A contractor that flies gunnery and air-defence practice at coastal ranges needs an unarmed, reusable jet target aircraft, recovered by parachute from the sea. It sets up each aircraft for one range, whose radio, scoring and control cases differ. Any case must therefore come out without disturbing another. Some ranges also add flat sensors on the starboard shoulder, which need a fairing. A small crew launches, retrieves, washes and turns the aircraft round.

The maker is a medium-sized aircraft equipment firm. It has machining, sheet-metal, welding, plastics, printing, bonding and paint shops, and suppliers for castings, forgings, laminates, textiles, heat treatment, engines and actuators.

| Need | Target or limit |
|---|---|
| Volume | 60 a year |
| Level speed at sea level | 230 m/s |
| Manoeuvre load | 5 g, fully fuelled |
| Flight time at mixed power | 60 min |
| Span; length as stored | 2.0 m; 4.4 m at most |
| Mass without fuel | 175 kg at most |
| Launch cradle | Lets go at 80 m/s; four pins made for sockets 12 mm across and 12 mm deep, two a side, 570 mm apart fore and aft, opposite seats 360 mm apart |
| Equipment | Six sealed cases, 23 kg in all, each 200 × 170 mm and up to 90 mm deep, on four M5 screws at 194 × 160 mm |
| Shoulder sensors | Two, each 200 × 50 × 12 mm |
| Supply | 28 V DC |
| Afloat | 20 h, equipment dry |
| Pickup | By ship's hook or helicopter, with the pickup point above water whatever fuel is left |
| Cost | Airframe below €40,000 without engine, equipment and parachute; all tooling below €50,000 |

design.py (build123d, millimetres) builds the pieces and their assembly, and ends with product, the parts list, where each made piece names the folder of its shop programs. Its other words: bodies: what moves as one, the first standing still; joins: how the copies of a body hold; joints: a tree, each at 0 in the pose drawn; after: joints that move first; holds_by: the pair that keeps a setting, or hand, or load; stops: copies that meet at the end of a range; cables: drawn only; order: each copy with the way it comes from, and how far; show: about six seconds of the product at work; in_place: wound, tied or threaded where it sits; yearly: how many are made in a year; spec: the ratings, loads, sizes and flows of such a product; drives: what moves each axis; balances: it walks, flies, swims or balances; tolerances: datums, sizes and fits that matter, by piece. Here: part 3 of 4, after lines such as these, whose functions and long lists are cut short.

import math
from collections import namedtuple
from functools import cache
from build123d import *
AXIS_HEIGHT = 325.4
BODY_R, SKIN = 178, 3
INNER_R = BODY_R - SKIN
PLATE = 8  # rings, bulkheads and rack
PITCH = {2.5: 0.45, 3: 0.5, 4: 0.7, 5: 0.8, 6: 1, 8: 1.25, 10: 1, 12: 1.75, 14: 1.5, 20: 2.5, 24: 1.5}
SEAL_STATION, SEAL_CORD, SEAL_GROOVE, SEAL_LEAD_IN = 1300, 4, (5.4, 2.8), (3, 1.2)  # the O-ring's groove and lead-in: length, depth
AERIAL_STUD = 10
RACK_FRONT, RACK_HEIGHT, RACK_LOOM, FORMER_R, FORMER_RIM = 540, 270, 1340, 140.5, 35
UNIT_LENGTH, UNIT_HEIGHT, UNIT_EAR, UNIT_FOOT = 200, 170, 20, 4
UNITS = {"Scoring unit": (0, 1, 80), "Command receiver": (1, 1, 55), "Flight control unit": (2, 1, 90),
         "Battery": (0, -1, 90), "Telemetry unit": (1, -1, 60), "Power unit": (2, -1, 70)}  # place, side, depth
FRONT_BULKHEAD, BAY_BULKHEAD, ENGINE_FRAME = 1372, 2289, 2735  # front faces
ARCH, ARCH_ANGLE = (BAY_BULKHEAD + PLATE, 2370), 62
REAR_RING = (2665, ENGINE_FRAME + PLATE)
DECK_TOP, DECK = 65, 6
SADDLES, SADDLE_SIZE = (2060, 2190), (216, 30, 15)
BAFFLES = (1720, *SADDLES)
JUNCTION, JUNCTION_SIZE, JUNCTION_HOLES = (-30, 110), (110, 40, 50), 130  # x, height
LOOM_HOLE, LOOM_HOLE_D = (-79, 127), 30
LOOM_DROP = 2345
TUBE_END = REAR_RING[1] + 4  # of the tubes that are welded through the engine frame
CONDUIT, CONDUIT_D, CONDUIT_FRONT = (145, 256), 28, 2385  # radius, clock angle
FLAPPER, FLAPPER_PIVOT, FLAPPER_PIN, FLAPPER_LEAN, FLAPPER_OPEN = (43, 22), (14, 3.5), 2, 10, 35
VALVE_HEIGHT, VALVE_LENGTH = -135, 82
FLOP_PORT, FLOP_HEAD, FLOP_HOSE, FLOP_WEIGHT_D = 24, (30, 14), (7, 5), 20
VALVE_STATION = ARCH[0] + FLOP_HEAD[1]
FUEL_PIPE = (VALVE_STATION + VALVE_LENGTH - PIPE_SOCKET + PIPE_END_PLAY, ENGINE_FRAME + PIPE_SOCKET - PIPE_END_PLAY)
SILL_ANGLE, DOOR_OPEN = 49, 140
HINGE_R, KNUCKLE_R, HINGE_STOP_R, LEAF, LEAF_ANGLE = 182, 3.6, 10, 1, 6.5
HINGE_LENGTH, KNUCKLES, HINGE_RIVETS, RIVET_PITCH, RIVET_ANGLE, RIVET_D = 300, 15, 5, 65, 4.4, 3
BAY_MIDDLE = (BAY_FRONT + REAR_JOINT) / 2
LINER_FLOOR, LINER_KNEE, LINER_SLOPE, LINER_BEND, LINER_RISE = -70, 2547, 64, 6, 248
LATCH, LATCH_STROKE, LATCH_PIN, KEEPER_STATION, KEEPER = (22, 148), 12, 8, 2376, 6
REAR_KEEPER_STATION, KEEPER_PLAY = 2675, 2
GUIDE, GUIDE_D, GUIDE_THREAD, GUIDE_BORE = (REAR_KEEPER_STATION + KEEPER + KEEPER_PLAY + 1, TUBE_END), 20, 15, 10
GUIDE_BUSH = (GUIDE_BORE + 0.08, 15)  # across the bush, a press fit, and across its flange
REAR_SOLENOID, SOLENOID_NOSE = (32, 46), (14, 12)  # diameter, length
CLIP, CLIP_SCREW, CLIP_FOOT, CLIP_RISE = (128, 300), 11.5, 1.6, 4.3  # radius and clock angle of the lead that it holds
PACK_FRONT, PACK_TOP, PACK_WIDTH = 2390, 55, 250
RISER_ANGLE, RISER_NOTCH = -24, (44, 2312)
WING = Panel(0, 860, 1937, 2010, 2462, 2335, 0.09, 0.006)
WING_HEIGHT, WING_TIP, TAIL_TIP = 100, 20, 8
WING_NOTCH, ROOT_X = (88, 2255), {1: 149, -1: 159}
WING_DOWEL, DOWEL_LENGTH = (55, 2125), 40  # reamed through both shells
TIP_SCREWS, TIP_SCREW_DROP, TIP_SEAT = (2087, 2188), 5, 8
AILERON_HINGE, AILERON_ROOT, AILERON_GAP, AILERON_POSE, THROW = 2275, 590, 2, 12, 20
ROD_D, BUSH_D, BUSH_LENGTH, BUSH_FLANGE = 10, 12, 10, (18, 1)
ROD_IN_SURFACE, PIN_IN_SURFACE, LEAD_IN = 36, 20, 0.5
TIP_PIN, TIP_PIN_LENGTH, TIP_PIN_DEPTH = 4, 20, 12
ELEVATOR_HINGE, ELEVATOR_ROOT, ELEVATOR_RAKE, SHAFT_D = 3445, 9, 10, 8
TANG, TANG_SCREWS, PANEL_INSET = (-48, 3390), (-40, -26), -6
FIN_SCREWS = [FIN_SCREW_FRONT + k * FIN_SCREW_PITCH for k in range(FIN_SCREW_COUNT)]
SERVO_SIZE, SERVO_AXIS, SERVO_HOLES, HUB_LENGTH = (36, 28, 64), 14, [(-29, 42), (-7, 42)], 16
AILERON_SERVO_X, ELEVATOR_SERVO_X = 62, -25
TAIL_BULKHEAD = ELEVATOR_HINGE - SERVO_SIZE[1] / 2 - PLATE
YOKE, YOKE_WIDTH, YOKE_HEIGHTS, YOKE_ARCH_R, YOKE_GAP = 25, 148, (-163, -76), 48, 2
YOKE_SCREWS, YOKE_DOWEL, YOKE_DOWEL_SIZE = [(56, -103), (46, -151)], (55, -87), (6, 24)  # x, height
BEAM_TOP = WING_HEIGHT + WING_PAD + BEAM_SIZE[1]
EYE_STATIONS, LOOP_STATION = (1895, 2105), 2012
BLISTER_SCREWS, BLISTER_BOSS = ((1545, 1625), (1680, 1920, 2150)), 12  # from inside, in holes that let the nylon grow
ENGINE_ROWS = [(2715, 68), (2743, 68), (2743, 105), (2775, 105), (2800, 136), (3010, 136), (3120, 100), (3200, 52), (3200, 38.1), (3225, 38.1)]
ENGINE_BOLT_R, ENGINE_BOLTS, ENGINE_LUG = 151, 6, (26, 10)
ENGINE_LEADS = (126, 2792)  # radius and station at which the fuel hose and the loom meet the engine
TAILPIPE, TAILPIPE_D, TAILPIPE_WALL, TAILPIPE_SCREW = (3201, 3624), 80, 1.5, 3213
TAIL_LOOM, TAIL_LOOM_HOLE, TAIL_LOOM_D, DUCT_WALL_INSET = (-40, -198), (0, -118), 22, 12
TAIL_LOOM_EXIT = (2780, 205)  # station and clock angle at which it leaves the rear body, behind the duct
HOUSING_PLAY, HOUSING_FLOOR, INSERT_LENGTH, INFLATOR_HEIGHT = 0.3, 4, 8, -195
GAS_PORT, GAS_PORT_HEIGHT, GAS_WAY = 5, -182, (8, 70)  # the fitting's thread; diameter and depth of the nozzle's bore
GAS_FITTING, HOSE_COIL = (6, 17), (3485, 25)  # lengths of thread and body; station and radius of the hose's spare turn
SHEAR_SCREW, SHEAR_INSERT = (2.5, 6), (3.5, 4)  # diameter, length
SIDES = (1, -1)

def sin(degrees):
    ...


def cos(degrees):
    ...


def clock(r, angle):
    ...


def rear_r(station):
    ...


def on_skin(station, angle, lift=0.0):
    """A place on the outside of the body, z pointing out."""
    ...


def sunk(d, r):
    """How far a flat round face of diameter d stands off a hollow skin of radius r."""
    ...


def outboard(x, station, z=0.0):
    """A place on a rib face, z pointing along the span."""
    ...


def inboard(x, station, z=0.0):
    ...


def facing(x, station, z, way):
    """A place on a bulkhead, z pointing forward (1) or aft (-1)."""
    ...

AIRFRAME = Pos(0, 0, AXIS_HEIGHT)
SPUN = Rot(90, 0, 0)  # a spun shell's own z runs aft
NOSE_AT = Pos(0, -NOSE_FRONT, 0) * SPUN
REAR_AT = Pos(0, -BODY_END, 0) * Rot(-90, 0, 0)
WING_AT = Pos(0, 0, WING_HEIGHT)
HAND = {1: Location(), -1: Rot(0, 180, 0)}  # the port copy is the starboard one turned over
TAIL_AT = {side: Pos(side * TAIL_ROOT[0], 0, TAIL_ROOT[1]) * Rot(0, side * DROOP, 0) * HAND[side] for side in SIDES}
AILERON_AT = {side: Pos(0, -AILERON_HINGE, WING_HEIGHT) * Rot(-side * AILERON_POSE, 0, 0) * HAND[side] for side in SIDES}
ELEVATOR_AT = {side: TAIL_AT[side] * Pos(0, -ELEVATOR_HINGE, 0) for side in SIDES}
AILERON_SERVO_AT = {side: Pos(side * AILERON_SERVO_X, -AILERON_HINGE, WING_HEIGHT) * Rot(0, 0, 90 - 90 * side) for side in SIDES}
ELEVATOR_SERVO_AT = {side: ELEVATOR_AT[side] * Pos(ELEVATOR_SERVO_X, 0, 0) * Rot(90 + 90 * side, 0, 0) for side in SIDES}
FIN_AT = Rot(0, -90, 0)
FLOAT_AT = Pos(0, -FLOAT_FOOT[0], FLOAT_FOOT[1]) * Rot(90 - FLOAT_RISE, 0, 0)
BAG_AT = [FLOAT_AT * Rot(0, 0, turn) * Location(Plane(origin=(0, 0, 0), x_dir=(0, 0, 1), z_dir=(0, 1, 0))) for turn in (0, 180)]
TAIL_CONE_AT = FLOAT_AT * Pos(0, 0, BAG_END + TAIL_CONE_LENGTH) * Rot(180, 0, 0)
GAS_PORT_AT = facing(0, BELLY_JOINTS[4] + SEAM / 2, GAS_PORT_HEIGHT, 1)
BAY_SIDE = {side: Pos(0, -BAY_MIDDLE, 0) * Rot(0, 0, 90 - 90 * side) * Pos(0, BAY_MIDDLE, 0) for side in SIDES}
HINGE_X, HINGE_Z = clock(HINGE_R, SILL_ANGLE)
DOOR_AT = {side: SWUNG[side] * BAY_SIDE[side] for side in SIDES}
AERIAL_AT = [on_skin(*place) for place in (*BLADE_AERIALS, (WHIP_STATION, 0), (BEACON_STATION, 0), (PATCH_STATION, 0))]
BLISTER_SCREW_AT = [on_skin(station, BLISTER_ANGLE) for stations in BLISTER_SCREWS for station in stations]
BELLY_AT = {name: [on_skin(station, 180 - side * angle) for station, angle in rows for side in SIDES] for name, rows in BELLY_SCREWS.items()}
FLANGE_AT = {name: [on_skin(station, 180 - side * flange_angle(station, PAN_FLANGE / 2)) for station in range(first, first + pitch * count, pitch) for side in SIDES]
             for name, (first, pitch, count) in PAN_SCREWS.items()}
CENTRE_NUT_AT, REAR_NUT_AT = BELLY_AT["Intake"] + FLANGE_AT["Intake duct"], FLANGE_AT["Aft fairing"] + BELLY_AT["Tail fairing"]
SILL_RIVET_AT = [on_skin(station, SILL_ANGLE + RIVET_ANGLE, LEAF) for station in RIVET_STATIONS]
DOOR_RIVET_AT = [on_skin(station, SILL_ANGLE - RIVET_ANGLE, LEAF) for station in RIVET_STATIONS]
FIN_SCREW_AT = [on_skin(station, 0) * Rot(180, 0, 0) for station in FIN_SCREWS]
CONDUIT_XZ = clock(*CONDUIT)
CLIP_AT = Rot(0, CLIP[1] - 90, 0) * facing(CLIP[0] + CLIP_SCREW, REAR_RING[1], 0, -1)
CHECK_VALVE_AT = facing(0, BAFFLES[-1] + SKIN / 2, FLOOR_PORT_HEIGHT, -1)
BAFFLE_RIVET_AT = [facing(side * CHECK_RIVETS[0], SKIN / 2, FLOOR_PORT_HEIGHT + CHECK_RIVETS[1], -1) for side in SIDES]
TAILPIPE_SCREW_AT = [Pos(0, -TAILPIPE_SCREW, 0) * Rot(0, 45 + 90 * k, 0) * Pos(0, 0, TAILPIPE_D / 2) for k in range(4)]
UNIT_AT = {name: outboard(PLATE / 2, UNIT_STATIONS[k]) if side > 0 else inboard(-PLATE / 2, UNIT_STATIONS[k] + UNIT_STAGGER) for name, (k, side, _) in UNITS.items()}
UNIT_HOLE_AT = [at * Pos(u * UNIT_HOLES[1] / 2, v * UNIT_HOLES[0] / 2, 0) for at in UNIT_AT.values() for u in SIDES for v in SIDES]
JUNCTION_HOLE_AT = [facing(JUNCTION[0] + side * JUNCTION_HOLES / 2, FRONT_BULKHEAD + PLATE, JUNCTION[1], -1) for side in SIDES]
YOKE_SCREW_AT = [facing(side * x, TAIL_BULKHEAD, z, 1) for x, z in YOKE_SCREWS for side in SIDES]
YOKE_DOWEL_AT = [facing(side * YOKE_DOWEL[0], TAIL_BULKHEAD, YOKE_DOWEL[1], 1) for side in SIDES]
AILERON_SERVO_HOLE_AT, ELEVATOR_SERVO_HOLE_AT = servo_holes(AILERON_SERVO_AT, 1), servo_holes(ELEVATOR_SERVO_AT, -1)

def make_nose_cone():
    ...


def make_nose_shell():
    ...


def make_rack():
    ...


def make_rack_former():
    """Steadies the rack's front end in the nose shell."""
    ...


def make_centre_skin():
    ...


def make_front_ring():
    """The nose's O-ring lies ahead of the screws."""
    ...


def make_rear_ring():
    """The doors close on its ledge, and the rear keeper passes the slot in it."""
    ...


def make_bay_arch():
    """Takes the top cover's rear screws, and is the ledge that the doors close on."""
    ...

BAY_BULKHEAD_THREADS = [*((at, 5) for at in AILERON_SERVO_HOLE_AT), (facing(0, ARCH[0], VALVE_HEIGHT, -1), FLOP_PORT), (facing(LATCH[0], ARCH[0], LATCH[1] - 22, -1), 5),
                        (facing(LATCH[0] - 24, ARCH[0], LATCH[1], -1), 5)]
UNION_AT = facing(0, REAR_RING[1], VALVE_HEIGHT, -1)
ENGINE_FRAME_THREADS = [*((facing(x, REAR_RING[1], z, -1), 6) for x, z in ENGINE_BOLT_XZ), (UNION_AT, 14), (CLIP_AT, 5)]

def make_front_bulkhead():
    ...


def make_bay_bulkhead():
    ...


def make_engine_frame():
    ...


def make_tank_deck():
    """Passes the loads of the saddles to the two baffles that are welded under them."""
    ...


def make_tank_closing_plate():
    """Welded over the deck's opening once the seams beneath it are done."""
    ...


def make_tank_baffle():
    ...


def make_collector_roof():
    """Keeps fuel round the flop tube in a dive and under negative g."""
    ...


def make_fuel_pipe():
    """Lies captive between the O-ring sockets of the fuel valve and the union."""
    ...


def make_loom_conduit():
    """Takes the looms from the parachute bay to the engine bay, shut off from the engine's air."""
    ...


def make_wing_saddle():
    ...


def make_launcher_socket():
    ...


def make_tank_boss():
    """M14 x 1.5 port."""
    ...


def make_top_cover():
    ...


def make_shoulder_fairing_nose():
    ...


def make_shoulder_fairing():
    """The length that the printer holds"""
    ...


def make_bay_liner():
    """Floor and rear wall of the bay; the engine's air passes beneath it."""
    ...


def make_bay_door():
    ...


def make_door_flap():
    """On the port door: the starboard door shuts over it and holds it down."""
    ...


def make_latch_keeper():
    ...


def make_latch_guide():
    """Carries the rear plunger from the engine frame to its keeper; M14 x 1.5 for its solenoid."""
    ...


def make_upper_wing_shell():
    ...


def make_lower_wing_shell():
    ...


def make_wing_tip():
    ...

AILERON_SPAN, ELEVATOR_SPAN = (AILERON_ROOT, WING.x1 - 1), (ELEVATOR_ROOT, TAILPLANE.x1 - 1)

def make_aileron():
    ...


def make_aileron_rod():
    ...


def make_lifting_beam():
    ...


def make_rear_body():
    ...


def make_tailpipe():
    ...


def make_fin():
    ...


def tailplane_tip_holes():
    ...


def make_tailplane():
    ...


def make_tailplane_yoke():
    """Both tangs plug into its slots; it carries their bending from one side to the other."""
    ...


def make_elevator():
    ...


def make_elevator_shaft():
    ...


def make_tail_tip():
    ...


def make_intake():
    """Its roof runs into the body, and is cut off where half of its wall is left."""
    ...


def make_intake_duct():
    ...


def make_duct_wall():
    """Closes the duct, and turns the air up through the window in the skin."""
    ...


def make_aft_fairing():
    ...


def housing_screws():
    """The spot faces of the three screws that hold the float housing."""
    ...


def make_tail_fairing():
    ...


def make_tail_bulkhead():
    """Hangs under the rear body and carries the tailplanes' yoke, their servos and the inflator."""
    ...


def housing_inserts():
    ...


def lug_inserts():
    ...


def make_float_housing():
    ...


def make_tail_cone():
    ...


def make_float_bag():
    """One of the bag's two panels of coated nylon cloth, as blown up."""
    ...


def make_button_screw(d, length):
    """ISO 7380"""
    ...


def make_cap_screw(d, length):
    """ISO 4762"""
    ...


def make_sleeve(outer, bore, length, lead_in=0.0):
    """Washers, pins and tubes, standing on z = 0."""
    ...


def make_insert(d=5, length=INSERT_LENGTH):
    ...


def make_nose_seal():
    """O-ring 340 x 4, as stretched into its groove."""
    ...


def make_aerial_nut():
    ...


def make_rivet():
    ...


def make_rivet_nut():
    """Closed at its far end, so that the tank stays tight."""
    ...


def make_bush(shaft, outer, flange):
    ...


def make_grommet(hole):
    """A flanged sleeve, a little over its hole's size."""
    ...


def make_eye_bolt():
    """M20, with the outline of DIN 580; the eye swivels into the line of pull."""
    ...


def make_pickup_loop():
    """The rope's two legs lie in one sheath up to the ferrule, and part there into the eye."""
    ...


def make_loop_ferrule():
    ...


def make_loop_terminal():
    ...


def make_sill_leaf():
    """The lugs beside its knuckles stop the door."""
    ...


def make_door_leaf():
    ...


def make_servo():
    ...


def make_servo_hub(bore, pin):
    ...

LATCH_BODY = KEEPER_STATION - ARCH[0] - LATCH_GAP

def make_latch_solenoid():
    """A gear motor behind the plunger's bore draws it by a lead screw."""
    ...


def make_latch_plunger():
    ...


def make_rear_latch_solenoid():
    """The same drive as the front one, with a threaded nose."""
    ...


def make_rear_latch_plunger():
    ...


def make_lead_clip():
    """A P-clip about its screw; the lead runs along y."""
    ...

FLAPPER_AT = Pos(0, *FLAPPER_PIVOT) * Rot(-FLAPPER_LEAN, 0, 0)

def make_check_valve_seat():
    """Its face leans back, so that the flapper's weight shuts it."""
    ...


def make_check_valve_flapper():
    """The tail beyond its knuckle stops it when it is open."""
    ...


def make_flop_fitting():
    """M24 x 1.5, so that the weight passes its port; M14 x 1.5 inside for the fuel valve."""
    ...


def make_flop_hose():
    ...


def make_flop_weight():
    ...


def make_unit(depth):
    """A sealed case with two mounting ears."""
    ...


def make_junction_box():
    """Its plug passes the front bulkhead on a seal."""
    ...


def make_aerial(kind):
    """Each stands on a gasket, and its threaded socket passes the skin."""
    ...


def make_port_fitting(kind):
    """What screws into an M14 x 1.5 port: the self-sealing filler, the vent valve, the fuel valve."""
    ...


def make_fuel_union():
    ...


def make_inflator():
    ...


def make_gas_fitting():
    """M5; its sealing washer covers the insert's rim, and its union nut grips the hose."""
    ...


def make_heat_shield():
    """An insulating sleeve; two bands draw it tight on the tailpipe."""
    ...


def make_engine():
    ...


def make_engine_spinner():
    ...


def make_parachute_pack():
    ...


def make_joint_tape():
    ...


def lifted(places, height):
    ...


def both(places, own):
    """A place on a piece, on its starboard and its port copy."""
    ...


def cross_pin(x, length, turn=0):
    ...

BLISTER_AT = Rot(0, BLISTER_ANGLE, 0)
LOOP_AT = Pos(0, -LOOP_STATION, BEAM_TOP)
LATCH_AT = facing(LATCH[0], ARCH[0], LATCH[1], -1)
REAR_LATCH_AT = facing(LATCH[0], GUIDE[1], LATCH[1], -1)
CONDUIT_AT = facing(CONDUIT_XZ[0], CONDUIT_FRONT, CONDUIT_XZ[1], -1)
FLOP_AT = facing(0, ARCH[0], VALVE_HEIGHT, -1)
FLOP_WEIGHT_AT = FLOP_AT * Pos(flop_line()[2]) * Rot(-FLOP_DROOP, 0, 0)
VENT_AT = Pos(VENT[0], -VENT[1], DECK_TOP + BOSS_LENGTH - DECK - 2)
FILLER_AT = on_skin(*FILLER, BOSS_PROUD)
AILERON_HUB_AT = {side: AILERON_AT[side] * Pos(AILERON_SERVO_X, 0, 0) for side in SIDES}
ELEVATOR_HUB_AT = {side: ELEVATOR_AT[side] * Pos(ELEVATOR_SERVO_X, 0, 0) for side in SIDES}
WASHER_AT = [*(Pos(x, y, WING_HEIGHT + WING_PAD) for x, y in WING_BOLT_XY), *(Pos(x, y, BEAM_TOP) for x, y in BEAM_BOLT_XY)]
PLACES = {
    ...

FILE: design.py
    "Unit screw": lifted(UNIT_HOLE_AT + JUNCTION_HOLE_AT + [at for at, d in BAY_BULKHEAD_THREADS[-2:]], UNIT_FOOT),
    "Servo screw": lifted(AILERON_SERVO_HOLE_AT + ELEVATOR_SERVO_HOLE_AT, SERVO_SIZE[1]),
    "Hinge rivet": both(DOOR_AT, DOOR_RIVET_AT) + both(BAY_SIDE, SILL_RIVET_AT),
    "Check valve rivet": [Pos(0, -BAFFLES[-1], 0) * at for at in lifted(BAFFLE_RIVET_AT, LEAF)],
    "Clip screw": lifted([CLIP_AT], CLIP_FOOT),
    "Wing dowel": [Pos(side * WING_DOWEL[0], -WING_DOWEL[1], WING_HEIGHT - DOWEL_LENGTH / 2) for side in SIDES],
    "Rod bush": [WING_AT * HAND[side] * at for side in SIDES for at in (inboard(WING_NOTCH[0], AILERON_HINGE), outboard(AILERON_ROOT - AILERON_GAP, AILERON_HINGE))],
    "Wing tip screw": [WING_AT * HAND[side] * outboard(WING.x1 + TIP_SEAT, station, -TIP_SCREW_DROP) for side in SIDES for station in TIP_SCREWS],
    "Pivot pin": both(AILERON_AT, [outboard(AILERON_SPAN[1] - TIP_PIN_DEPTH, 0)]) + both(ELEVATOR_AT, [outboard(ELEVATOR_SPAN[1] - TIP_PIN_DEPTH, 0)]),
    "Aileron pin": [AILERON_AT[side] * cross_pin(x, 20, 90 - 90 * side) for side in SIDES for x in (AILERON_ROOT + PIN_IN_SURFACE, AILERON_SERVO_X + HUB_LENGTH / 2 + 1)],
    "Elevator pin": both(ELEVATOR_AT, [cross_pin(ELEVATOR_ROOT + PIN_IN_SURFACE, 12)]),
    "Hub pin": both(ELEVATOR_HUB_AT, [cross_pin(HUB_LENGTH / 2 + 1, 16, 90)]),
    "Wing washer": WASHER_AT,
    "Wing bolt": lifted(WASHER_AT[:4], 1.6),
    "Beam bolt": lifted(WASHER_AT[4:], 1.6),
    "Lifting eye": [Pos(0, -station, BEAM_TOP) for station in EYE_STATIONS],
    "Engine bolt": lifted([at for at, d in ENGINE_FRAME_THREADS[:ENGINE_BOLTS]], ENGINE_LUG[1]),
    "Tailpipe screw": TAILPIPE_SCREW_AT,
    "Fin screw": [at * Pos(0, 0, SKIN + sunk(10, rear_r(station) - SKIN)) for at, station in zip(FIN_SCREW_AT, FIN_SCREWS)],
    "Yoke dowel": lifted(YOKE_DOWEL_AT, 1 - PLATE),
    "Yoke screw": lifted(YOKE_SCREW_AT, YOKE),
    "Tang screw": both(TAIL_AT, [facing(x, TANG[1], 0, 1) for x in TANG_SCREWS]),
    "Tail tip screw": both(TAIL_AT, lifted(tailplane_tip_holes(), TAIL_TIP)),
    "Fairing insert": [at * Rot(180, 0, 0) for at in BLISTER_SCREW_AT],
    "Fairing screw": [at * Rot(180, 0, 0) * Pos(0, 0, SKIN + sunk(9.5, INNER_R)) for at in BLISTER_SCREW_AT],
    "Loom grommet": [facing(LOOM_HOLE[0], ARCH[0], LOOM_HOLE[1], -1), outboard(PLATE / 2, RACK_LOOM)],
    "Tail grommet": [CONDUIT_AT * Rot(180, 0, 0), CONDUIT_AT * Pos(0, 0, TUBE_END - CONDUIT_FRONT), on_skin(*TAIL_LOOM_EXIT),
                     facing(TAIL_LOOM_HOLE[0], TAIL_BULKHEAD + PLATE, TAIL_LOOM_HOLE[1], -1), Pos(0, -LOOM_DROP, LINER_FLOOR),
                     facing(TAIL_LOOM_HOLE[0], TAIL_BULKHEAD - YOKE, TAIL_LOOM_HOLE[1], 1)],
    "Housing insert": [*housing_inserts(), GAS_PORT_AT],
    "Housing screw": housing_screws(),
    "Lug insert": lug_inserts(),
    "Cone shear screw": lug_inserts(),
}


def copies(name, part):
    return [AIRFRAME * at * part for at in PLACES[name]]


def pair(places, part):
    return [AIRFRAME * places[side] * part for side in SIDES]


if __name__ == "__main__":
    baffle, saddle, bag, servo, keeper = make_tank_baffle(), make_wing_saddle(), make_float_bag(), make_servo(), make_latch_keeper()

    assembly = Compound(children=[
        AIRFRAME * make_centre_skin(),  # Centre skin-1
        AIRFRAME * make_front_ring(),  # Front ring-1
        AIRFRAME * make_front_bulkhead(),  # Front bulkhead-1
        *[AIRFRAME * Pos(0, -station, 0) * baffle for station in BAFFLES],  # Tank baffle
        AIRFRAME * CHECK_VALVE_AT * make_check_valve_seat(),  # Check valve seat-1
        AIRFRAME * CHECK_VALVE_AT * FLAPPER_AT * make_check_valve_flapper(),  # Check valve flapper-1
        *copies("Check valve rivet", make_rivet()),  # Check valve rivet
        AIRFRAME * make_collector_roof(),  # Collector roof-1
        AIRFRAME * make_tank_deck(),  # Tank deck-1
        AIRFRAME * make_tank_closing_plate(),  # Tank closing plate-1
        AIRFRAME * make_bay_bulkhead(),  # Bay bulkhead-1
        AIRFRAME * make_bay_arch(),  # Bay arch-1
        AIRFRAME * make_bay_liner(),  # Bay liner-1
        AIRFRAME * make_rear_ring(),  # Rear ring-1
        AIRFRAME * make_engine_frame(),  # Engine frame-1
        AIRFRAME * CONDUIT_AT * make_loom_conduit(),  # Loom conduit-1
        AIRFRAME * REAR_LATCH_AT * make_latch_guide(),  # Latch guide-1
        *[AIRFRAME * Pos(0, -station, DECK_TOP) * saddle for station in SADDLES],  # Wing saddle
        *copies("Launcher socket", make_launcher_socket()),  # Launcher socket
        *copies("Tank boss", make_tank_boss()),  # Tank boss
        AIRFRAME * FILLER_AT * make_port_fitting("plug"),  # Filler plug-1
        AIRFRAME * VENT_AT * make_port_fitting("vent"),  # Tank vent-1
        AIRFRAME * FLOP_AT * make_flop_fitting(),  # Flop tube fitting-1
        AIRFRAME * FLOP_AT * make_flop_hose(),  # Flop tube hose-1
        AIRFRAME * FLOP_WEIGHT_AT * make_flop_weight(),  # Flop tube weight-1
        AIRFRAME * facing(0, VALVE_STATION, VALVE_HEIGHT, -1) * make_port_fitting("valve"),  # Fuel valve-1
        AIRFRAME * facing(0, FUEL_PIPE[0], VALVE_HEIGHT, -1) * make_fuel_pipe(),  # Fuel pipe-1
        AIRFRAME * UNION_AT * make_fuel_union(),  # Fuel union-1
        AIRFRAME * make_rack(),  # Equipment rack-1
        AIRFRAME * make_rack_former(),  # Rack former-1
        AIRFRAME * UNIT_AT["Scoring unit"] * make_unit(UNITS["Scoring unit"][2]),  # Scoring unit-1
        AIRFRAME * UNIT_AT["Command receiver"] * make_unit(UNITS["Command receiver"][2]),  # Command receiver-1
        AIRFRAME * UNIT_AT["Flight control unit"] * make_unit(UNITS["Flight control unit"][2]),  # Flight control unit-1
        AIRFRAME * UNIT_AT["Battery"] * make_unit(UNITS["Battery"][2]),  # Battery-1
        AIRFRAME * UNIT_AT["Telemetry unit"] * make_unit(UNITS["Telemetry unit"][2]),  # Telemetry unit-1
        AIRFRAME * UNIT_AT["Power unit"] * make_unit(UNITS["Power unit"][2]),  # Power unit-1
        AIRFRAME * facing(JUNCTION[0], FRONT_BULKHEAD + PLATE, JUNCTION[1], -1) * make_junction_box(),  # Junction box-1
        *copies("Unit screw", make_cap_screw(5, 10)),  # Unit screw, thread lock
        AIRFRAME * SPUN * make_nose_cone(),  # Nose cone-1
        AIRFRAME * NOSE_AT * make_nose_shell(),  # Nose shell-1
        AIRFRAME * facing(0, SEAL_STATION, 0, 1) * make_nose_seal(),  # Nose O-ring-1
        *copies("Blade aerial", make_aerial("blade")),  # Blade aerial
        AIRFRAME * AERIAL_AT[2] * make_aerial("whip"),  # Whip aerial-1
        AIRFRAME * AERIAL_AT[3] * make_aerial("beacon"),  # Beacon aerial-1
        AIRFRAME * AERIAL_AT[4] * make_aerial("patch"),  # Patch aerial-1
        *copies("Aerial nut", make_aerial_nut()),  # Aerial nut
        *copies("Nose screw", make_button_screw(5, 12)),  # Nose screw, thread lock
        AIRFRAME * make_joint_tape(),  # Joint sealing tape-1
        AIRFRAME * WING_AT * make_lower_wing_shell(),  # Lower wing shell-1
        AIRFRAME * WING_AT * make_upper_wing_shell(),  # Upper wing shell-1
        *copies("Wing dowel", make_sleeve(6, 0, DOWEL_LENGTH, 0.5)),  # Wing dowel
        *copies("Rod bush", make_bush(ROD_D, BUSH_D, BUSH_FLANGE[0])),  # Rod bush
        *pair(AILERON_AT, make_aileron()),  # Aileron
        *pair(AILERON_AT, make_aileron_rod()),  # Aileron rod
        *copies("Aileron pin", make_sleeve(3, 1.8, 20, 0.3)),  # Aileron pin
        *copies("Pivot pin", make_sleeve(TIP_PIN, 0, TIP_PIN_LENGTH, 0.4)),  # Pivot pin
        *pair({side: WING_AT * HAND[side] for side in SIDES}, make_wing_tip()),  # Wing tip
        *copies("Wing tip screw", make_cap_screw(5, 20)),  # Wing tip screw, thread lock
        *pair(AILERON_SERVO_AT, servo),  # Aileron servo
        *pair(AILERON_HUB_AT, make_servo_hub(ROD_D, 3)),  # Aileron servo hub
        AIRFRAME * make_lifting_beam(),  # Lifting beam-1
        *copies("Wing washer", make_sleeve(16, 8.4, 1.6)),  # Wing washer
        *copies("Wing bolt", make_cap_screw(8, 55)),  # Wing bolt, thread lock
        *copies("Beam bolt", make_cap_screw(8, 100)),  # Beam bolt, thread lock
        *copies("Lifting eye", make_eye_bolt()),  # Lifting eye
        AIRFRAME * LOOP_AT * make_loop_terminal(),  # Pickup terminal-1
        AIRFRAME * LOOP_AT * make_loop_ferrule(),  # Pickup ferrule-1
        AIRFRAME * LOOP_AT * make_pickup_loop(),  # Pickup loop-1
        AIRFRAME * make_top_cover(),  # Top cover-1
        AIRFRAME * BLISTER_AT * make_shoulder_fairing_nose(),  # Shoulder fairing nose-1
        AIRFRAME * BLISTER_AT * make_shoulder_fairing(),  # Shoulder fairing-1
        *copies("Fairing insert", make_insert()),  # Fairing insert
        *copies("Fairing screw", make_button_screw(5, 10)),  # Fairing screw, thread lock
        *copies("Cover screw", make_button_screw(5, 12)),  # Cover screw, thread lock
        *pair(DOOR_AT, make_bay_door()),  # Bay door
        AIRFRAME * DOOR_AT[-1] * make_door_flap(),  # Door flap-1
        *[AIRFRAME * DOOR_AT[1] * Pos(0, KEEPER_STATION - station, 0) * keeper for station in (KEEPER_STATION, REAR_KEEPER_STATION)],  # Latch keeper
        *pair(BAY_SIDE, make_sill_leaf()),  # Hinge sill leaf
        *pair(DOOR_AT, make_door_leaf()),  # Hinge door leaf
        *copies("Hinge rivet", make_rivet()),  # Hinge rivet
        AIRFRAME * LATCH_AT * make_latch_solenoid(),  # Latch solenoid-1
        AIRFRAME * LATCH_AT * make_latch_plunger(),  # Latch plunger-1
        AIRFRAME * facing(LATCH[0], GUIDE[0], LATCH[1], 1) * make_bush(LATCH_PIN, *GUIDE_BUSH),  # Latch bush-1
        AIRFRAME * REAR_LATCH_AT * make_rear_latch_solenoid(),  # Rear latch solenoid-1
        AIRFRAME * REAR_LATCH_AT * make_rear_latch_plunger(),  # Rear latch plunger-1
        AIRFRAME * CLIP_AT * make_lead_clip(),  # Lead clip-1
        *copies("Clip screw", make_cap_screw(5, 10)),  # Clip screw, thread lock
        AIRFRAME * make_parachute_pack(),  # Parachute pack-1
        *copies("Loom grommet", make_grommet(LOOM_HOLE_D)),  # Loom grommet
        *copies("Tail grommet", make_grommet(TAIL_LOOM_D)),  # Tail grommet
        AIRFRAME * make_engine(),  # Engine-1
        AIRFRAME * make_engine_spinner(),  # Engine shaft-1
        *copies("Engine bolt", make_cap_screw(6, 20)),  # Engine bolt, thread lock
        AIRFRAME * make_tailpipe(),  # Tailpipe-1
        *copies("Tailpipe screw", make_button_screw(4, 6)),  # Tailpipe screw, thread lock
        AIRFRAME * make_heat_shield(),  # Heat shield-1
        AIRFRAME * REAR_AT * make_rear_body(),  # Rear body-1
        *copies("Rear body screw", make_button_screw(5, 12)),  # Rear body screw, thread lock
        AIRFRAME * FIN_AT * make_fin(),  # Fin-1
        *copies("Fin screw", make_cap_screw(6, 16)),  # Fin screw, thread lock
        AIRFRAME * make_tail_bulkhead(),  # Tail bulkhead-1
        AIRFRAME * make_tailplane_yoke(),  # Tailplane yoke-1
        *copies("Yoke dowel", make_sleeve(YOKE_DOWEL_SIZE[0], 0, YOKE_DOWEL_SIZE[1], 0.6)),  # Yoke dowel
        *copies("Yoke screw", make_cap_screw(5, 35)),  # Yoke screw, thread lock
        *pair(TAIL_AT, make_tailplane()),  # Tailplane
        *copies("Tang screw", make_cap_screw(5, 40)),  # Tang screw, thread lock
        *pair(ELEVATOR_AT, make_elevator()),  # Elevator
        *pair(ELEVATOR_AT, make_elevator_shaft()),  # Elevator shaft
        *copies("Elevator pin", make_sleeve(2.5, 1.5, 12, 0.3)),  # Elevator pin
        *copies("Hub pin", make_sleeve(2.5, 1.5, 16, 0.3)),  # Hub pin
        *pair(TAIL_AT, make_tail_tip()),  # Tail tip
        *copies("Tail tip screw", make_button_screw(3, 16)),  # Tail tip screw, thread lock
        *pair(ELEVATOR_SERVO_AT, servo),  # Elevator servo
        *pair(ELEVATOR_HUB_AT, make_servo_hub(SHAFT_D, 2.5)),  # Elevator servo hub
        *copies("Servo screw", make_cap_screw(5, 35)),  # Servo screw, thread lock
        AIRFRAME * make_intake(),  # Intake-1
        AIRFRAME * make_intake_duct(),  # Intake duct-1
        AIRFRAME * make_duct_wall(),  # Duct wall-1
        AIRFRAME * make_aft_fairing(),  # Aft fairing-1
        AIRFRAME * make_tail_fairing(),  # Tail fairing-1
        *copies("Rivet nut", make_rivet_nut()),  # Rivet nut
        *copies("Belly screw", make_button_screw(5, 16)),  # Belly screw, thread lock
        *copies("Flange screw", make_button_screw(5, 12)),  # Flange screw, thread lock
        AIRFRAME * facing(0, TAIL_BULKHEAD, INFLATOR_HEIGHT, 1) * make_inflator(),  # Float inflator-1
        AIRFRAME * make_float_housing(),  # Float housing-1
        *copies("Housing insert", make_insert()),  # Housing insert
        *copies("Housing screw", make_button_screw(5, 10)),  # Housing screw, thread lock
        AIRFRAME * GAS_PORT_AT * make_gas_fitting(),  # Gas hose fitting-1
        *copies("Lug insert", make_insert(SHEAR_SCREW[0], SHEAR_INSERT[1])),  # Lug insert
        *copies("Cone shear screw", make_button_screw(*SHEAR_SCREW)),  # Cone shear screw
        *[AIRFRAME * at * bag for at in BAG_AT],  # Float bag
        AIRFRAME * TAIL_CONE_AT * make_tail_cone(),  # Tail cone-1
    ])


# ---------------------------------------------------------------- product

ORANGE, WHITE, DARK = "#ff5a1e paint", "white paint", "#1c1c1e paint"
SHEET, BAR, STAINLESS, NYLON = "aluminium 5052-H32", "aluminium 6061-T6", "stainless steel 316", "PA12"
SHAFT_STEEL = "stainless steel 17-4PH"  # ground bar, sold aged to H1150
MADE = {
    "Nose cone": ("ASA", "white plastic"), "Nose shell": (SHEET, ORANGE), "Equipment rack": (SHEET, "aluminium"), "Rack former": (SHEET, "aluminium"),
    "Centre skin": (SHEET, ORANGE), "Front ring": (SHEET, "aluminium"), "Front bulkhead": (SHEET, "aluminium"), "Tank baffle": (SHEET, "aluminium"),
    "Tank deck": (SHEET, "aluminium"), "Bay bulkhead": (SHEET, DARK), "Bay arch": (SHEET, WHITE), "Bay liner": (SHEET, DARK), "Rear ring": (SHEET, WHITE),
    "Engine frame": (SHEET, DARK), "Wing saddle": (BAR, "aluminium"), "Launcher socket": (BAR, "grey paint"), "Tank boss": (BAR, "grey paint"),
    "Top cover": (SHEET, ORANGE), "Shoulder fairing nose": (NYLON, ORANGE), "Shoulder fairing": (NYLON, ORANGE),
    "Bay door": (SHEET, WHITE), "Door flap": (SHEET, WHITE), "Latch keeper": (SHEET, WHITE),
    "Upper wing shell": (BAR, ORANGE), "Lower wing shell": (BAR, ORANGE), "Wing tip": (NYLON, ORANGE), "Aileron": (BAR, ORANGE),
    "Aileron rod": (STAINLESS, "stainless steel"), "Lifting beam": (BAR, ORANGE), "Rear body": (SHEET, ORANGE), "Tailpipe": (STAINLESS, "blackened steel"),
    "Fin": (BAR, ORANGE), "Tail bulkhead": (SHEET, "aluminium"), "Tailplane": (BAR, ORANGE), "Elevator": (BAR, ORANGE),
    "Elevator shaft": (SHAFT_STEEL, "stainless steel"), "Tail tip": (NYLON, ORANGE), "Intake": (NYLON, ORANGE), "Intake duct": (SHEET, ORANGE),
    "Duct wall": (SHEET, ORANGE), "Aft fairing": (SHEET, ORANGE), "Tail fairing": (NYLON, ORANGE), "Float housing": (NYLON, ORANGE),
    "Float bag": ("fabric", "#f03018 fabric"), "Tail cone": (SHEET, WHITE),
    "Tailplane yoke": (BAR, "aluminium"), "Collector roof": (SHEET, "aluminium"), "Fuel pipe": (BAR, "aluminium"), "Loom conduit": (BAR, DARK), "Latch guide": (BAR, DARK),
    "Tank closing plate": (SHEET, "aluminium"),
}
INSIDES = {"Centre skin": DARK}
STANDARD = {
    "Nose screw": "ISO7380 M5x12", "Cover screw": "ISO7380 M5x12", "Rear body screw": "ISO7380 M5x12", "Belly screw": "ISO7380 M5x16", "Flange screw": "ISO7380 M5x12",
    "Housing screw": "ISO7380 M5x10", "Tailpipe screw": "ISO7380 M4x6", "Tail tip screw": "ISO7380 M3x16", "Unit screw": "ISO4762 M5x10",
    "Servo screw": "ISO4762 M5x35", "Tang screw": "ISO4762 M5x40", "Wing tip screw": "ISO4762 M5x20", "Fin screw": "ISO4762 M6x16",
    "Engine bolt": "ISO4762 M6x20", "Wing bolt": "ISO4762 M8x55", "Beam bolt": "ISO4762 M8x100", "Wing washer": "ISO7089 M8",
    "Wing dowel": "ISO2338 6x40", "Pivot pin": "ISO2338 4x20", "Aerial nut": "ISO4035 M10x1", "Housing insert": "INSERT M5x8",
    "Fairing insert": "INSERT M5x8", "Fairing screw": "ISO7380 M5x10", "Hinge rivet": "RIVET 3x4",
    "Yoke screw": "ISO4762 M5x35", "Yoke dowel": "ISO2338 6x24", "Check valve rivet": "RIVET 3x4", "Clip screw": "ISO4762 M5x10",
    "Lug insert": "INSERT M2.5x4",
}


def unit(name, material, finish, grams, *threads):
    return {"bought": name, "material": material, "finish": finish, "grams": grams, **({"threads": list(threads)} if threads else {})}


def thread(male, d, start, end, at=Location()):
    return {"male": male, "d": d, "pitch": PITCH[d], "from": list((at * Pos(0, 0, start)).position), "to": list((at * Pos(0, 0, end)).position)}


SERVO = "sealed rotary servo actuator 28 V 40 W with gearbox and potentiometer, 8 N m"
STROP = "pickup strop of sheathed 6 mm stainless wire rope, soft eye, swaged M12 stud"
HINGE = "spring-loaded continuous hinge 40 x 1, 300 long, with stops at 140 degrees, anodised"
PIN_PULLER = "sealed linear latch actuator 28 V 20 W, motor with 5:1 gear and self-locking 5 x 1 spindle, end switches, 200 N, 20 mm/s, stroke 12"
NOSE_PIN_PULLER = f"{PIN_PULLER}, M14 x 1.5 nose, extended plunger"
CHECK_VALVE = "all-metal flapper check valve for fuel baffles, port 40 x 12, anodised"
FLOP_TUBE = "flop tube fuel pickup, FKM hose 7 x 5 crimped into a 20 mm ball weight and an M24 x 1.5 fitting with FKM seal"
ENGINE = "turbojet engine 1.07 kN with starter-generator, fuel pump and control"
AERIAL_THREAD = thread(True, AERIAL_STUD, 0, -14)
BOUGHT = {
    "Engine": unit(ENGINE, "stainless steel", "stainless steel", 22650, *(thread(False, 4, -TAILPIPE_WALL - 0.4, -6, at) for at in TAILPIPE_SCREW_AT)),
    "Engine shaft": unit(ENGINE, "stainless steel", "stainless steel", 350),
    "Flight control unit": unit("sealed flight control unit 28 V 40 W", "aluminium", "dark grey paint", 4500),
    "Command receiver": unit("sealed command receiver 28 V 10 W", "aluminium", "dark grey paint", 2000),
    "Telemetry unit": unit("sealed telemetry sender, transponder and locator beacon 28 V 40 W", "aluminium", "dark grey paint", 2800),
    "Scoring unit": unit("sealed miss-distance scoring unit 28 V 20 W", "aluminium", "dark grey paint", 3500),
    "Power unit": unit("sealed power distribution unit 28 V 40 A with fuses, recovery timer and its own stop battery", "aluminium", "dark grey paint", 3200),
    "Battery": unit("sealed nickel-metal-hydride battery 28 V 7 Ah with fuse", "aluminium", "black paint", 7000),
    "Junction box": unit("sealed bulkhead junction box with keyed plugs", "aluminium", "dark grey paint", 450),
    "Blade aerial": unit("blade aerial with gasket and M10 x 1 socket", "aluminium", WHITE, 45, AERIAL_THREAD),
    "Whip aerial": unit("whip aerial with gasket and M10 x 1 socket", "stainless steel", "grey paint", 30, AERIAL_THREAD),
    "Beacon aerial": unit("stub aerial with gasket and M10 x 1 socket", "aluminium", "#a03050 paint", 25, AERIAL_THREAD),
    "Patch aerial": unit("flat patch aerial with gasket and M10 x 1 socket", "aluminium", WHITE, 70, AERIAL_THREAD),
    "Aileron servo": unit(SERVO, "aluminium", "black paint", 220), "Aileron servo hub": unit(SERVO, "stainless steel", "stainless steel", 45),
    "Elevator servo": unit(SERVO, "aluminium", "black paint", 220), "Elevator servo hub": unit(SERVO, "stainless steel", "stainless steel", 35),
    "Latch solenoid": unit(PIN_PULLER, "stainless steel", "black paint", 320), "Latch plunger": unit(PIN_PULLER, "stainless steel", "stainless steel", 17),
    "Rear latch solenoid": unit(NOSE_PIN_PULLER, "stainless steel", "black paint", 230, thread(True, SOLENOID_NOSE[0], 0, -SOLENOID_NOSE[1])),
    "Rear latch plunger": unit(NOSE_PIN_PULLER, "stainless steel", "stainless steel", 30),
    "Latch bush": unit("flanged plain bush 8 x 10 x 10, flange 15, plastic", "filled pa6 with solid lubricant", "dark grey plastic", 0.5),
    "Lead clip": unit("P-clip 4 mm, band 12 wide, rubber-lined stainless, M5", "stainless steel", "stainless steel", 4.5),
    "Hinge sill leaf": unit(HINGE, "aluminium", "aluminium", 55), "Hinge door leaf": unit(HINGE, "aluminium", "aluminium", 30),
    "Pickup terminal": unit(STROP, "stainless steel", "black paint", 120, thread(True, 12, 0, -20)), "Pickup ferrule": unit(STROP, "stainless steel", "black paint", 42),
    "Pickup loop": unit(STROP, "stainless steel", "#c0b440 plastic", 260),
    "Lifting eye": unit("high-tensile swivel eye bolt M20, 2000 kg in any direction, duplex stainless", "stainless steel", "#e0b030 paint", 400, thread(True, 20, 0, -24)),
    "Parachute pack": unit("recovery parachute, pressure-packed in its bag, with pilot chute, riser and water release", "nylon", "black fabric", 4400),
    "Float inflator": unit("CO2 inflator, 38 g charge, with 28 V solenoid valve, metering jet, non-return valve and M12 hose outlet", "aluminium", "grey paint", 600, thread(True, 12, 0, -PLATE - 4)),
    "Gas hose fitting": unit("hose fitting M5 with FKM sealing washer and union nut for hose 6 x 4, 16 bar, stainless", "stainless steel", "stainless steel", 12, thread(True, GAS_PORT, 0, -GAS_FITTING[0])),
    "Cone shear screw": {"bought": "ISO7380 M2.5x6", "material": "PA6", "finish": "white plastic"},
    "Nose O-ring": {"bought": "ORING 340x4", "material": "rubber NBR", "finish": "black rubber"},
    "Heat shield": unit("exhaust insulation sleeve for 80 mm pipe, 390 long, 8 mm microporous silica in stainless foil, with two crimped bands, 950 C", "stainless steel", "stainless steel", 430),
    "Filler plug": unit("self-sealing pressure fuelling valve M14 x 1.5 with flush cap and FKM seals", "stainless steel", "dark grey paint", 28, thread(True, 14, 0, -12)),
    "Tank vent": unit("fuel tank vent valve M14 x 1.5 with float check and FKM seal", "aluminium", "aluminium", 25, thread(True, 14, 0, -12)),
    "Fuel valve": unit("fuel shut-off valve 28 V with filter, M14 x 1.5, FKM seal, O-ring socket for 10 mm pipe", "aluminium", "aluminium", 280, thread(True, 14, 0, -PLATE)),
    "Fuel union": unit("fuel hose union M14 x 1.5 with FKM O-ring socket for 10 mm pipe", "aluminium", "aluminium", 14, thread(True, 14, 0, -PLATE)),
    "Check valve seat": unit(CHECK_VALVE, "aluminium", "aluminium", 9), "Check valve flapper": unit(CHECK_VALVE, "aluminium", "aluminium", 3.5),
    "Flop tube fitting": unit(FLOP_TUBE, "aluminium", "aluminium", 34, thread(True, FLOP_PORT, 0, -PLATE), thread(False, 14, FLOP_HEAD[1], FLOP_HEAD[1] - PLATE - 2)),
    "Flop tube hose": unit(FLOP_TUBE, "rubber FKM", "black rubber", 2.8), "Flop tube weight": unit(FLOP_TUBE, "stainless steel", "stainless steel", 28),
    "Rivet nut": unit("closed-end blind rivet nut M5, flat head, sheet 0.5-3, stainless", "stainless steel", "stainless steel", 2.4, thread(False, 5, -4, -13)),
    "Rod bush": unit("flanged plain bush 10 x 12 x 10, flange 18, plastic", "filled pa6 with solid lubricant", "dark grey plastic", 0.7),
    "Loom grommet": unit("flanged sleeve grommet for a 30 mm hole, bore 26, 8 long", "rubber NBR", "black rubber", 2.6),
    "Tail grommet": unit("flanged sleeve grommet for a 22 mm hole, bore 18, 8 long", "rubber FKM", "black rubber", 2.8),
    "Aileron pin": unit("slotted spring pin ISO 8752 3 x 20, stainless", "stainless steel", "stainless steel", 0.7),
    "Elevator pin": unit("slotted spring pin ISO 8752 2.5 x 12, stainless", "stainless steel", "stainless steel", 0.3),
    "Hub pin": unit("slotted spring pin ISO 8752 2.5 x 16, stainless", "stainless steel", "stainless steel", 0.4),
    "Joint sealing tape": {**unit("self-adhesive waterproof sealing tape 50 x 0.5", "PVC", "white plastic", 38), "flexible": True},
}


def spot(at, z=0.0):
    return [round(v, 3) for v in (AIRFRAME * at * Pos(0, 0, z)).position]


def way(at, axis=(0, 0, 1)):
    return [round(v, 6) for v in (at * Pos(*axis)).position - at.position]


def names(name, numbers):
    return [f"{name}-{k}" for k in numbers]


def listed(name):
    """Every steel screw is set in with a medium-strength thread lock; the tailpipe's take a ceramic one."""
    return f"{name}, thread lock" if name in STANDARD and name.endswith((" screw", " bolt")) else name


def put(copy, direction, travel):
    return {"put": copy if isinstance(copy, list) else [copy], "from": list(direction), "travel": travel}


def fit(name, travel, first=1, last=None, then=None):
    """Small parts go in one by one, each along its own axis; then is the rest of the way out of a hollow."""
    ways = {f"{listed(name)}-{k}": way(PLACES[name][k - 1]) for k in range(first, (last or len(PLACES[name])) + 1)}
    return [{"put": [copy], "path": [[v * travel for v in out], list(then)]} if then else put(copy, out, travel) for copy, out in ways.items()]


def lead(d, points, finish="black rubber"):
    """A cable through points given as x, station, height."""
    line = [Vector(x, -station, z + AXIS_HEIGHT) for x, station, z in points]
    runs = [(b - a).normalized() for a, b in zip(line, line[1:])]
    lengths = [(b - a).length for a, b in zip(line, line[1:])]
    ways = [runs[0], *((a * lb + b * la).normalized() for a, b, la, lb in zip(runs, runs[1:], lengths, lengths[1:])), runs[-1]]
    return {"d": d, "finish": finish, "through": [["frame", [round(v, 1) for v in p], [round(v, 3) for v in w]] for p, w in zip(line, ways)]}


def over_wing(x):
    """From the junction box aft, between the wing and the top cover."""
    start = JUNCTION[0] + (x + 28) * 0.6
    return [(start, FRONT_BULKHEAD + PLATE + JUNCTION_SIZE[2], JUNCTION[1]), (start, 1480, JUNCTION[1]), (x, 1750, 122), (x, 1930, 130), (x, 2170, 130)]

def into_bay(dx, dz):
    """On through the bay's bulkhead."""
    x, z = LOOM_HOLE[0] + dx, LOOM_HOLE[1] + dz
    return [*over_wing(x + dx + 0.8 * dz), (x, BAY_BULKHEAD - 15, z), (x, ARCH[0] + 8, z)]


def through_conduit(dx, dz):
    """Down the bay's front corner, ahead of the parachute, and through the conduit."""
    x, z = CONDUIT_XZ[0] + dx, CONDUIT_XZ[1] + dz
    return [(LOOM_HOLE[0] - 16 + dx, LOOM_DROP - 4 + dz, LOOM_HOLE[1] - 42), (x + 14, LOOM_DROP - 8 + dz, z + 36),
            *((x, station, z) for station in (CONDUIT_FRONT - 1, CONDUIT_FRONT, TUBE_END - 1, TUBE_END))]


def round_body(r, angle, station):
    x, z = clock(r, angle)
    return x, station, z


def to_tail(dx, dz):
    """On round the engine's front, and out of the rear body into the aft fairing."""
    station, angle, (x, z) = TAIL_LOOM_EXIT[0] + dz, TAIL_LOOM_EXIT[1] - math.degrees(dx / BODY_R), TAIL_LOOM
    turns = [(CONDUIT[0] - 3 - dx, CONDUIT[1] - 13, station), (CONDUIT[0] - 3 - dx, angle + 12, station), (BODY_R - 12, angle, station), (BODY_R + 3, angle, station),
             (BODY_R + 26 - dz, angle - 1, station + 32)]
    return [*into_bay(dx, dz), *through_conduit(dx, dz - 1.5), *(round_body(*turn) for turn in turns), (x + dx, 3000, z + dz)]


def to_elevator(side):
    socket = (ELEVATOR_SERVO_AT[side] * Pos(0, 0, 6)).position - Vector(way(TAIL_AT[side], (SERVO_SIZE[0], 0, 0)))
    x, z = 3 * side, TAIL_LOOM_HOLE[1]
    return [*to_tail(3 * side, -0.5), (x - 15, 3200, -150), (x, 3330, z - 4), (x, TAIL_BULKHEAD - YOKE - 5, z), (x, TAIL_BULKHEAD + PLATE + 2, z), (socket.X, ELEVATOR_HINGE + 6, socket.Z)]


def to_engine(angle):
    return round_body(ENGINE_LEADS[0], angle, ENGINE_LEADS[1])


def to_rear_latch():
    """Over the engine's lugs, and through the clip between them."""
    (r, angle), low, high = CLIP, REAR_RING[1] + CLIP_RISE, REAR_RING[1] + 2 * ENGINE_LUG[1]
    turns = [(r + 13, angle - 32, high + 7), *((r, angle + step, low) for step in (-3, 0, 3)), (r + 2, angle + 30, high - 3)]
    return [*(round_body(*turn) for turn in turns), (LATCH[0] - REAR_SOLENOID[0] / 2, high, LATCH[1])]


def riser(k):
    """One of the riser's three legs, from the rear eye into the bay."""
    angle = RISER_ANGLE + 3.4 * k
    back = [(*clock(r, share * angle + (1 - share) * 3.4 * k), station) for station, r, share in ((2150, 186, 0.5), (2220, 185, 0.85), (2290, 185, 1), (2338, 174, 1), (2372, 140, 1))]
    return [(-6, EYE_STATIONS[1] + 13, BEAM_TOP + 36 + 3 * k), *((x, station, z) for x, z, station in back), (back[-1][0] + 10, 2420, PACK_TOP)]


def gas_hose():
    """Its spare turn lets the float housing stand off while the union nut is done up."""
    station, r = HOSE_COIL
    mouth, rise = -GAS_PORT_AT.position.Y - GAS_FITTING[1], GAS_PORT_HEIGHT - INFLATOR_HEIGHT
    turn = [(r - r * cos(angle), station + r * sin(angle), INFLATOR_HEIGHT + rise * angle / 360) for angle in range(0, 361, 45)]
    return [(0, TAIL_BULKHEAD + PLATE + 4, INFLATOR_HEIGHT), *turn, (0, mouth, GAS_PORT_HEIGHT)]


def on_float(distance, r):
    p = (FLOAT_AT * Pos(r, 0, distance)).position
    return p.X, -p.Y, p.Z


FORE, AFT, UP, DOWN = (0, 1, 0), (0, -1, 0), (0, 0, 1), (0, 0, -1)
NUMBER = {1: 1, -1: 2}
SIDE_NAME = {1: "starboard", -1: "port"}
ON_DOOR = {1: names("Latch keeper", (1, 2)), -1: ["Door flap-1"]}
UNLATCHED, LATCHED = ({"latch": stroke, "rear latch": stroke} for stroke in (LATCH_STROKE, 0))
DUCT_SCREWS, INTAKE_SCREWS = len(FLANGE_AT["Intake duct"]), len(BELLY_AT["Intake"])


def aileron_steps(side):
    k, out = NUMBER[side], (side, 0, 0)
    return [put(f"Aileron rod-{k}", out, 820), {"put": [f"Aileron-{k}"], "path": [[side * (ROD_IN_SURFACE + 1), 0, 0], [0, -120, 0]]},
            *fit("Aileron pin", 30, 2 * k - 1, 2 * k - 1), *fit("Pivot pin", 20, k, k), put(f"Wing tip-{k}", out, 20), *fit("Wing tip screw", 40, 2 * k - 1, 2 * k)]


def tailplane_steps(side):
    k, out = NUMBER[side], way(TAIL_AT[side], (1, 0, 0))
    panel = [{"put": [f"Elevator-{k}"]}, put(f"Elevator shaft-{k}", [-v for v in out], 50), *fit("Elevator pin", 20, k, k), *fit("Pivot pin", 20, k + 2, k + 2),
             put(f"Tail tip-{k}", out, 20), put(f"Tailplane-{k}", FORE, 40), *fit("Tail tip screw", 25, 2 * k - 1, 2 * k)]
    return [{"group": f"tailplane {k}", "steps": panel}, put(f"@tailplane {k}", out, 90), *fit("Tang screw", 143, 2 * k - 1, 2 * k, (0, 0, -160)), *fit("Hub pin", 120, k, k)]


def door_steps(side):
    k, out = NUMBER[side], way(DOOR_AT[side] * DOOR_RIVET_AT[0])
    door = [{"put": [f"Bay door-{k}"]}, put(ON_DOOR[side], way(DOOR_AT[side], DOWN), 60),
            put([f"Hinge sill leaf-{k}", f"Hinge door leaf-{k}"], out, 30), *fit("Hinge rivet", 12, HINGE_RIVETS * (k - 1) + 1, HINGE_RIVETS * k)]
    return [{"group": f"door {k}", "steps": door}, put(f"@door {k}", UP, 90), *fit("Hinge rivet", 12, HINGE_RIVETS * (k + 1) + 1, HINGE_RIVETS * (k + 2))]


def surface_joint(name, at, side, low, high):
    return {"name": f"{SIDE_NAME[side]} {name}", "type": "hinge", "on": "frame", "moves": f"{SIDE_NAME[side]} {name}",
            "at": spot(at[side]), "axis": way(at[side], (side, 0, 0)), "range": [low, high]}


product = {
    "name": "Jet target drone (unarmed fixed-wing aircraft, recovered by parachute)",
    "yearly": 60,
    "balances": True,
    "pieces": {
        **{name: {"folder": name.lower().replace(" ", "_"), "material": material, "finish": finish, **({"inside": INSIDES[name]} if name in INSIDES else {})}
           for name, (material, finish) in MADE.items()},
        **{listed(name): {"bought": size, **({} if size[:3] in ("INS", "RIV") else {"material": "stainless steel A4", "finish": "stainless steel"})} for name, size in STANDARD.items()},
        **BOUGHT,
    },
    "bodies": {
        "frame": ["Centre skin-1"],
        **{f"{SIDE_NAME[side]} aileron": [f"Aileron-{k}", f"Aileron rod-{k}", f"Aileron servo hub-{k}", f"Pivot pin-{k}", *names("Aileron pin", (2 * k - 1, 2 * k))] for side, k in NUMBER.items()},
        **{f"{SIDE_NAME[side]} elevator": [f"Elevator-{k}", f"Elevator shaft-{k}", f"Elevator servo hub-{k}", f"Pivot pin-{k + 2}", f"Elevator pin-{k}", f"Hub pin-{k}"] for side, k in NUMBER.items()},
        **{f"{SIDE_NAME[side]} door": [f"Bay door-{k}", f"Hinge door leaf-{k}", *ON_DOOR[side],
                                       *names("Hinge rivet", range(HINGE_RIVETS * (k - 1) + 1, HINGE_RIVETS * k + 1))] for side, k in NUMBER.items()},
        "latch": ["Latch plunger-1"],
        "rear latch": ["Rear latch plunger-1"],
        "check valve": ["Check valve flapper-1"],
        "engine shaft": ["Engine shaft-1"],
    },
    "joins": [
        # TIG welds, 5356 wire; those round the tank are continuous and leak-tested. The keepers are TIG welded, the flap spot welded.
        *([copy, "Centre skin-1", "weld"] for copy in ("Front ring-1", *names("Tank baffle", (1, 2, 3)), "Tank deck-1", "Bay bulkhead-1", "Bay arch-1", "Bay liner-1",
                                                       "Rear ring-1", *names("Launcher socket", (1, 2, 3, 4)), "Tank boss-1")),
        *([copy, "Tank deck-1", "weld"] for copy in ("Front bulkhead-1", "Bay bulkhead-1", *names("Tank baffle", (2, 3)), "Wing saddle-1", "Wing saddle-2", "Tank boss-2")),
        *(["Tank closing plate-1", copy, "weld"] for copy in ("Tank deck-1", "Bay bulkhead-1")),
        *(["Bay liner-1", copy, "weld"] for copy in ("Bay bulkhead-1", "Rear ring-1")),
        ["Front bulkhead-1", "Front ring-1", "weld"], ["Engine frame-1", "Rear ring-1", "weld"], ["Equipment rack-1", "Front bulkhead-1", "weld"],
        ["Rack former-1", "Equipment rack-1", "weld"], ["Tail bulkhead-1", "Rear body-1", "weld"], ["Duct wall-1", "Intake duct-1", "weld"],
        *(["Collector roof-1", copy, "weld"] for copy in ("Centre skin-1", "Tank baffle-3", "Bay bulkhead-1")),
        *(["Loom conduit-1", wall, "weld"] for wall in ("Bay liner-1", "Engine frame-1")), ["Latch guide-1", "Engine frame-1", "weld"],
        *([copy, f"Bay door-{k}", "weld"] for side, k in NUMBER.items() for copy in ON_DOOR[side]),
        # Toughened epoxy on primed faces for the wing and its bushes; elastic polysulphide sealant for the radome; polyurethane on the bag,
        # whose cuff is bonded in the cone only beyond the reach of the lugs. The bag's seam is heat-welded.
        ["Upper wing shell-1", "Lower wing shell-1", "glue"], ["Nose cone-1", "Nose shell-1", "glue"],
        *(["Joint sealing tape-1", copy, "glue"] for copy in ("Nose shell-1", "Centre skin-1", "Top cover-1")),
        *([copy, "Lower wing shell-1", "glue"] for copy in names("Rod bush", (1, 2, 3, 4))), ["Float bag-1", "Float bag-2", "weld"],
        *([f"Float bag-{k}", other, "glue"] for k in (1, 2) for other in ("Float housing-1", "Tail cone-1")),
        *([f"Rivet nut-{k + 1}", "Centre skin-1" if k < len(CENTRE_NUT_AT) else "Rear body-1", "crimp"] for k in range(len(PLACES["Rivet nut"]))),
        *([f"{insert}-{k + 1}", "Float housing-1", "press"] for insert in ("Housing insert", "Lug insert") for k in range(len(PLACES[insert]))),
        *([f"Fairing insert-{k}", "Shoulder fairing nose-1" if k <= len(BLISTER_SCREWS[0]) else "Shoulder fairing-1", "press"] for k in range(1, len(BLISTER_SCREW_AT) + 1)),
        *([f"Loom grommet-{k + 1}", f"{wall}-1", "press"] for k, wall in enumerate(("Bay bulkhead", "Equipment rack"))),
        *([f"Tail grommet-{k + 1}", f"{wall}-1", "press"] for k, wall in enumerate(("Loom conduit", "Loom conduit", "Rear body", "Tail bulkhead", "Bay liner", "Tailplane yoke"))),
        *([f"Wing dowel-{k}", "Lower wing shell-1", "press"] for k in (1, 2)),
        *([f"Yoke dowel-{k}", "Tailplane yoke-1", "press"] for k in (1, 2)), ["Latch bush-1", "Latch guide-1", "press"],
        *([f"Pivot pin-{k}", f"Aileron-{k}", "press"] for k in (1, 2)), *([f"Pivot pin-{k + 2}", f"Elevator-{k}", "press"] for k in (1, 2)),
        *([f"Aileron pin-{k}", f"Aileron rod-{(k + 1) // 2}", "press"] for k in (1, 2, 3, 4)),
        *([f"{pin}-{k}", f"Elevator shaft-{k}", "press"] for k in (1, 2) for pin in ("Elevator pin", "Hub pin")),
        ["Pickup ferrule-1", "Pickup loop-1", "crimp"], ["Pickup terminal-1", "Pickup loop-1", "crimp"],
        *([f"Flop tube {end}-1", "Flop tube hose-1", "crimp"] for end in ("fitting", "weight")),
        ["Heat shield-1", "Tailpipe-1", "crimp"], ["Nose O-ring-1", "Front ring-1", "press"],
        ["Parachute pack-1", "Bay liner-1", "rests"],
    ],
    "joints": [
        *(surface_joint("aileron", AILERON_AT, side, side * AILERON_POSE - THROW, side * AILERON_POSE + THROW) for side in SIDES),
        *(surface_joint("elevator", ELEVATOR_AT, side, -THROW, THROW) for side in SIDES),
        {"name": "latch", "type": "slide", "on": "frame", "moves": "latch", "at": spot(LATCH_AT, LATCH_BODY), "axis": list(FORE), "range": [0, LATCH_STROKE]},
        {"name": "rear latch", "type": "slide", "on": "frame", "moves": "rear latch", "at": spot(REAR_LATCH_AT), "axis": list(AFT), "range": [0, LATCH_STROKE]},
        {"name": "check valve", "type": "hinge", "on": "frame", "moves": "check valve", "at": spot(CHECK_VALVE_AT * FLAPPER_AT), "axis": [-1, 0, 0], "range": [0, FLAPPER_OPEN], "holds_by": "load"},
        *({"name": f"{SIDE_NAME[side]} door", "type": "hinge", "on": "frame", "moves": f"{SIDE_NAME[side]} door", "at": spot(Pos(side * HINGE_X, -BAY_MIDDLE, HINGE_Z)),
           "axis": [0, -side, 0], "range": [0, DOOR_OPEN], "holds_by": [f"Hinge door leaf-{k}", f"Hinge sill leaf-{k}"], **({"after": UNLATCHED} if side > 0 else {})}
          for side, k in NUMBER.items()),
        {"name": "engine shaft", "type": "hinge", "on": "frame", "moves": "engine shaft", "at": spot(Pos(0, -ENGINE_ROWS[3][0], 0)), "axis": list(FORE), "holds_by": "load"},
    ],
    "stops": [
        *({"joint": f"{SIDE_NAME[side]} door", "at": 0, "between": [f"Hinge door leaf-{k}", f"Hinge sill leaf-{k}"]} for side, k in NUMBER.items()),
        *({"joint": f"{SIDE_NAME[side]} door", "at": DOOR_OPEN, "between": [f"Bay door-{k}", "Bay arch-1"]} for side, k in NUMBER.items()),
        {"joint": "latch", "at": LATCH_STROKE, "between": ["Latch plunger-1", "Latch solenoid-1"]},
        {"joint": "rear latch", "at": LATCH_STROKE, "between": ["Rear latch plunger-1", "Rear latch solenoid-1"]},
        *({"joint": "check valve", "at": at, "between": ["Check valve flapper-1", "Check valve seat-1"]} for at in (0, FLAPPER_OPEN)),
    ],
    "drives": [
        *({"joint": f"{SIDE_NAME[side]} {name.lower()}", "by": [f"{name} servo-{k}", f"{name} servo hub-{k}"], "rated": 8, "peak": 14, "speed": 150}
          for name in ("Aileron", "Elevator") for side, k in NUMBER.items()),
        *({"joint": name.lower(), "by": [f"{name} solenoid-1", f"{name} plunger-1"], "rated": 200, "peak": 400, "speed": 20} for name in ("Latch", "Rear latch")),
    ],
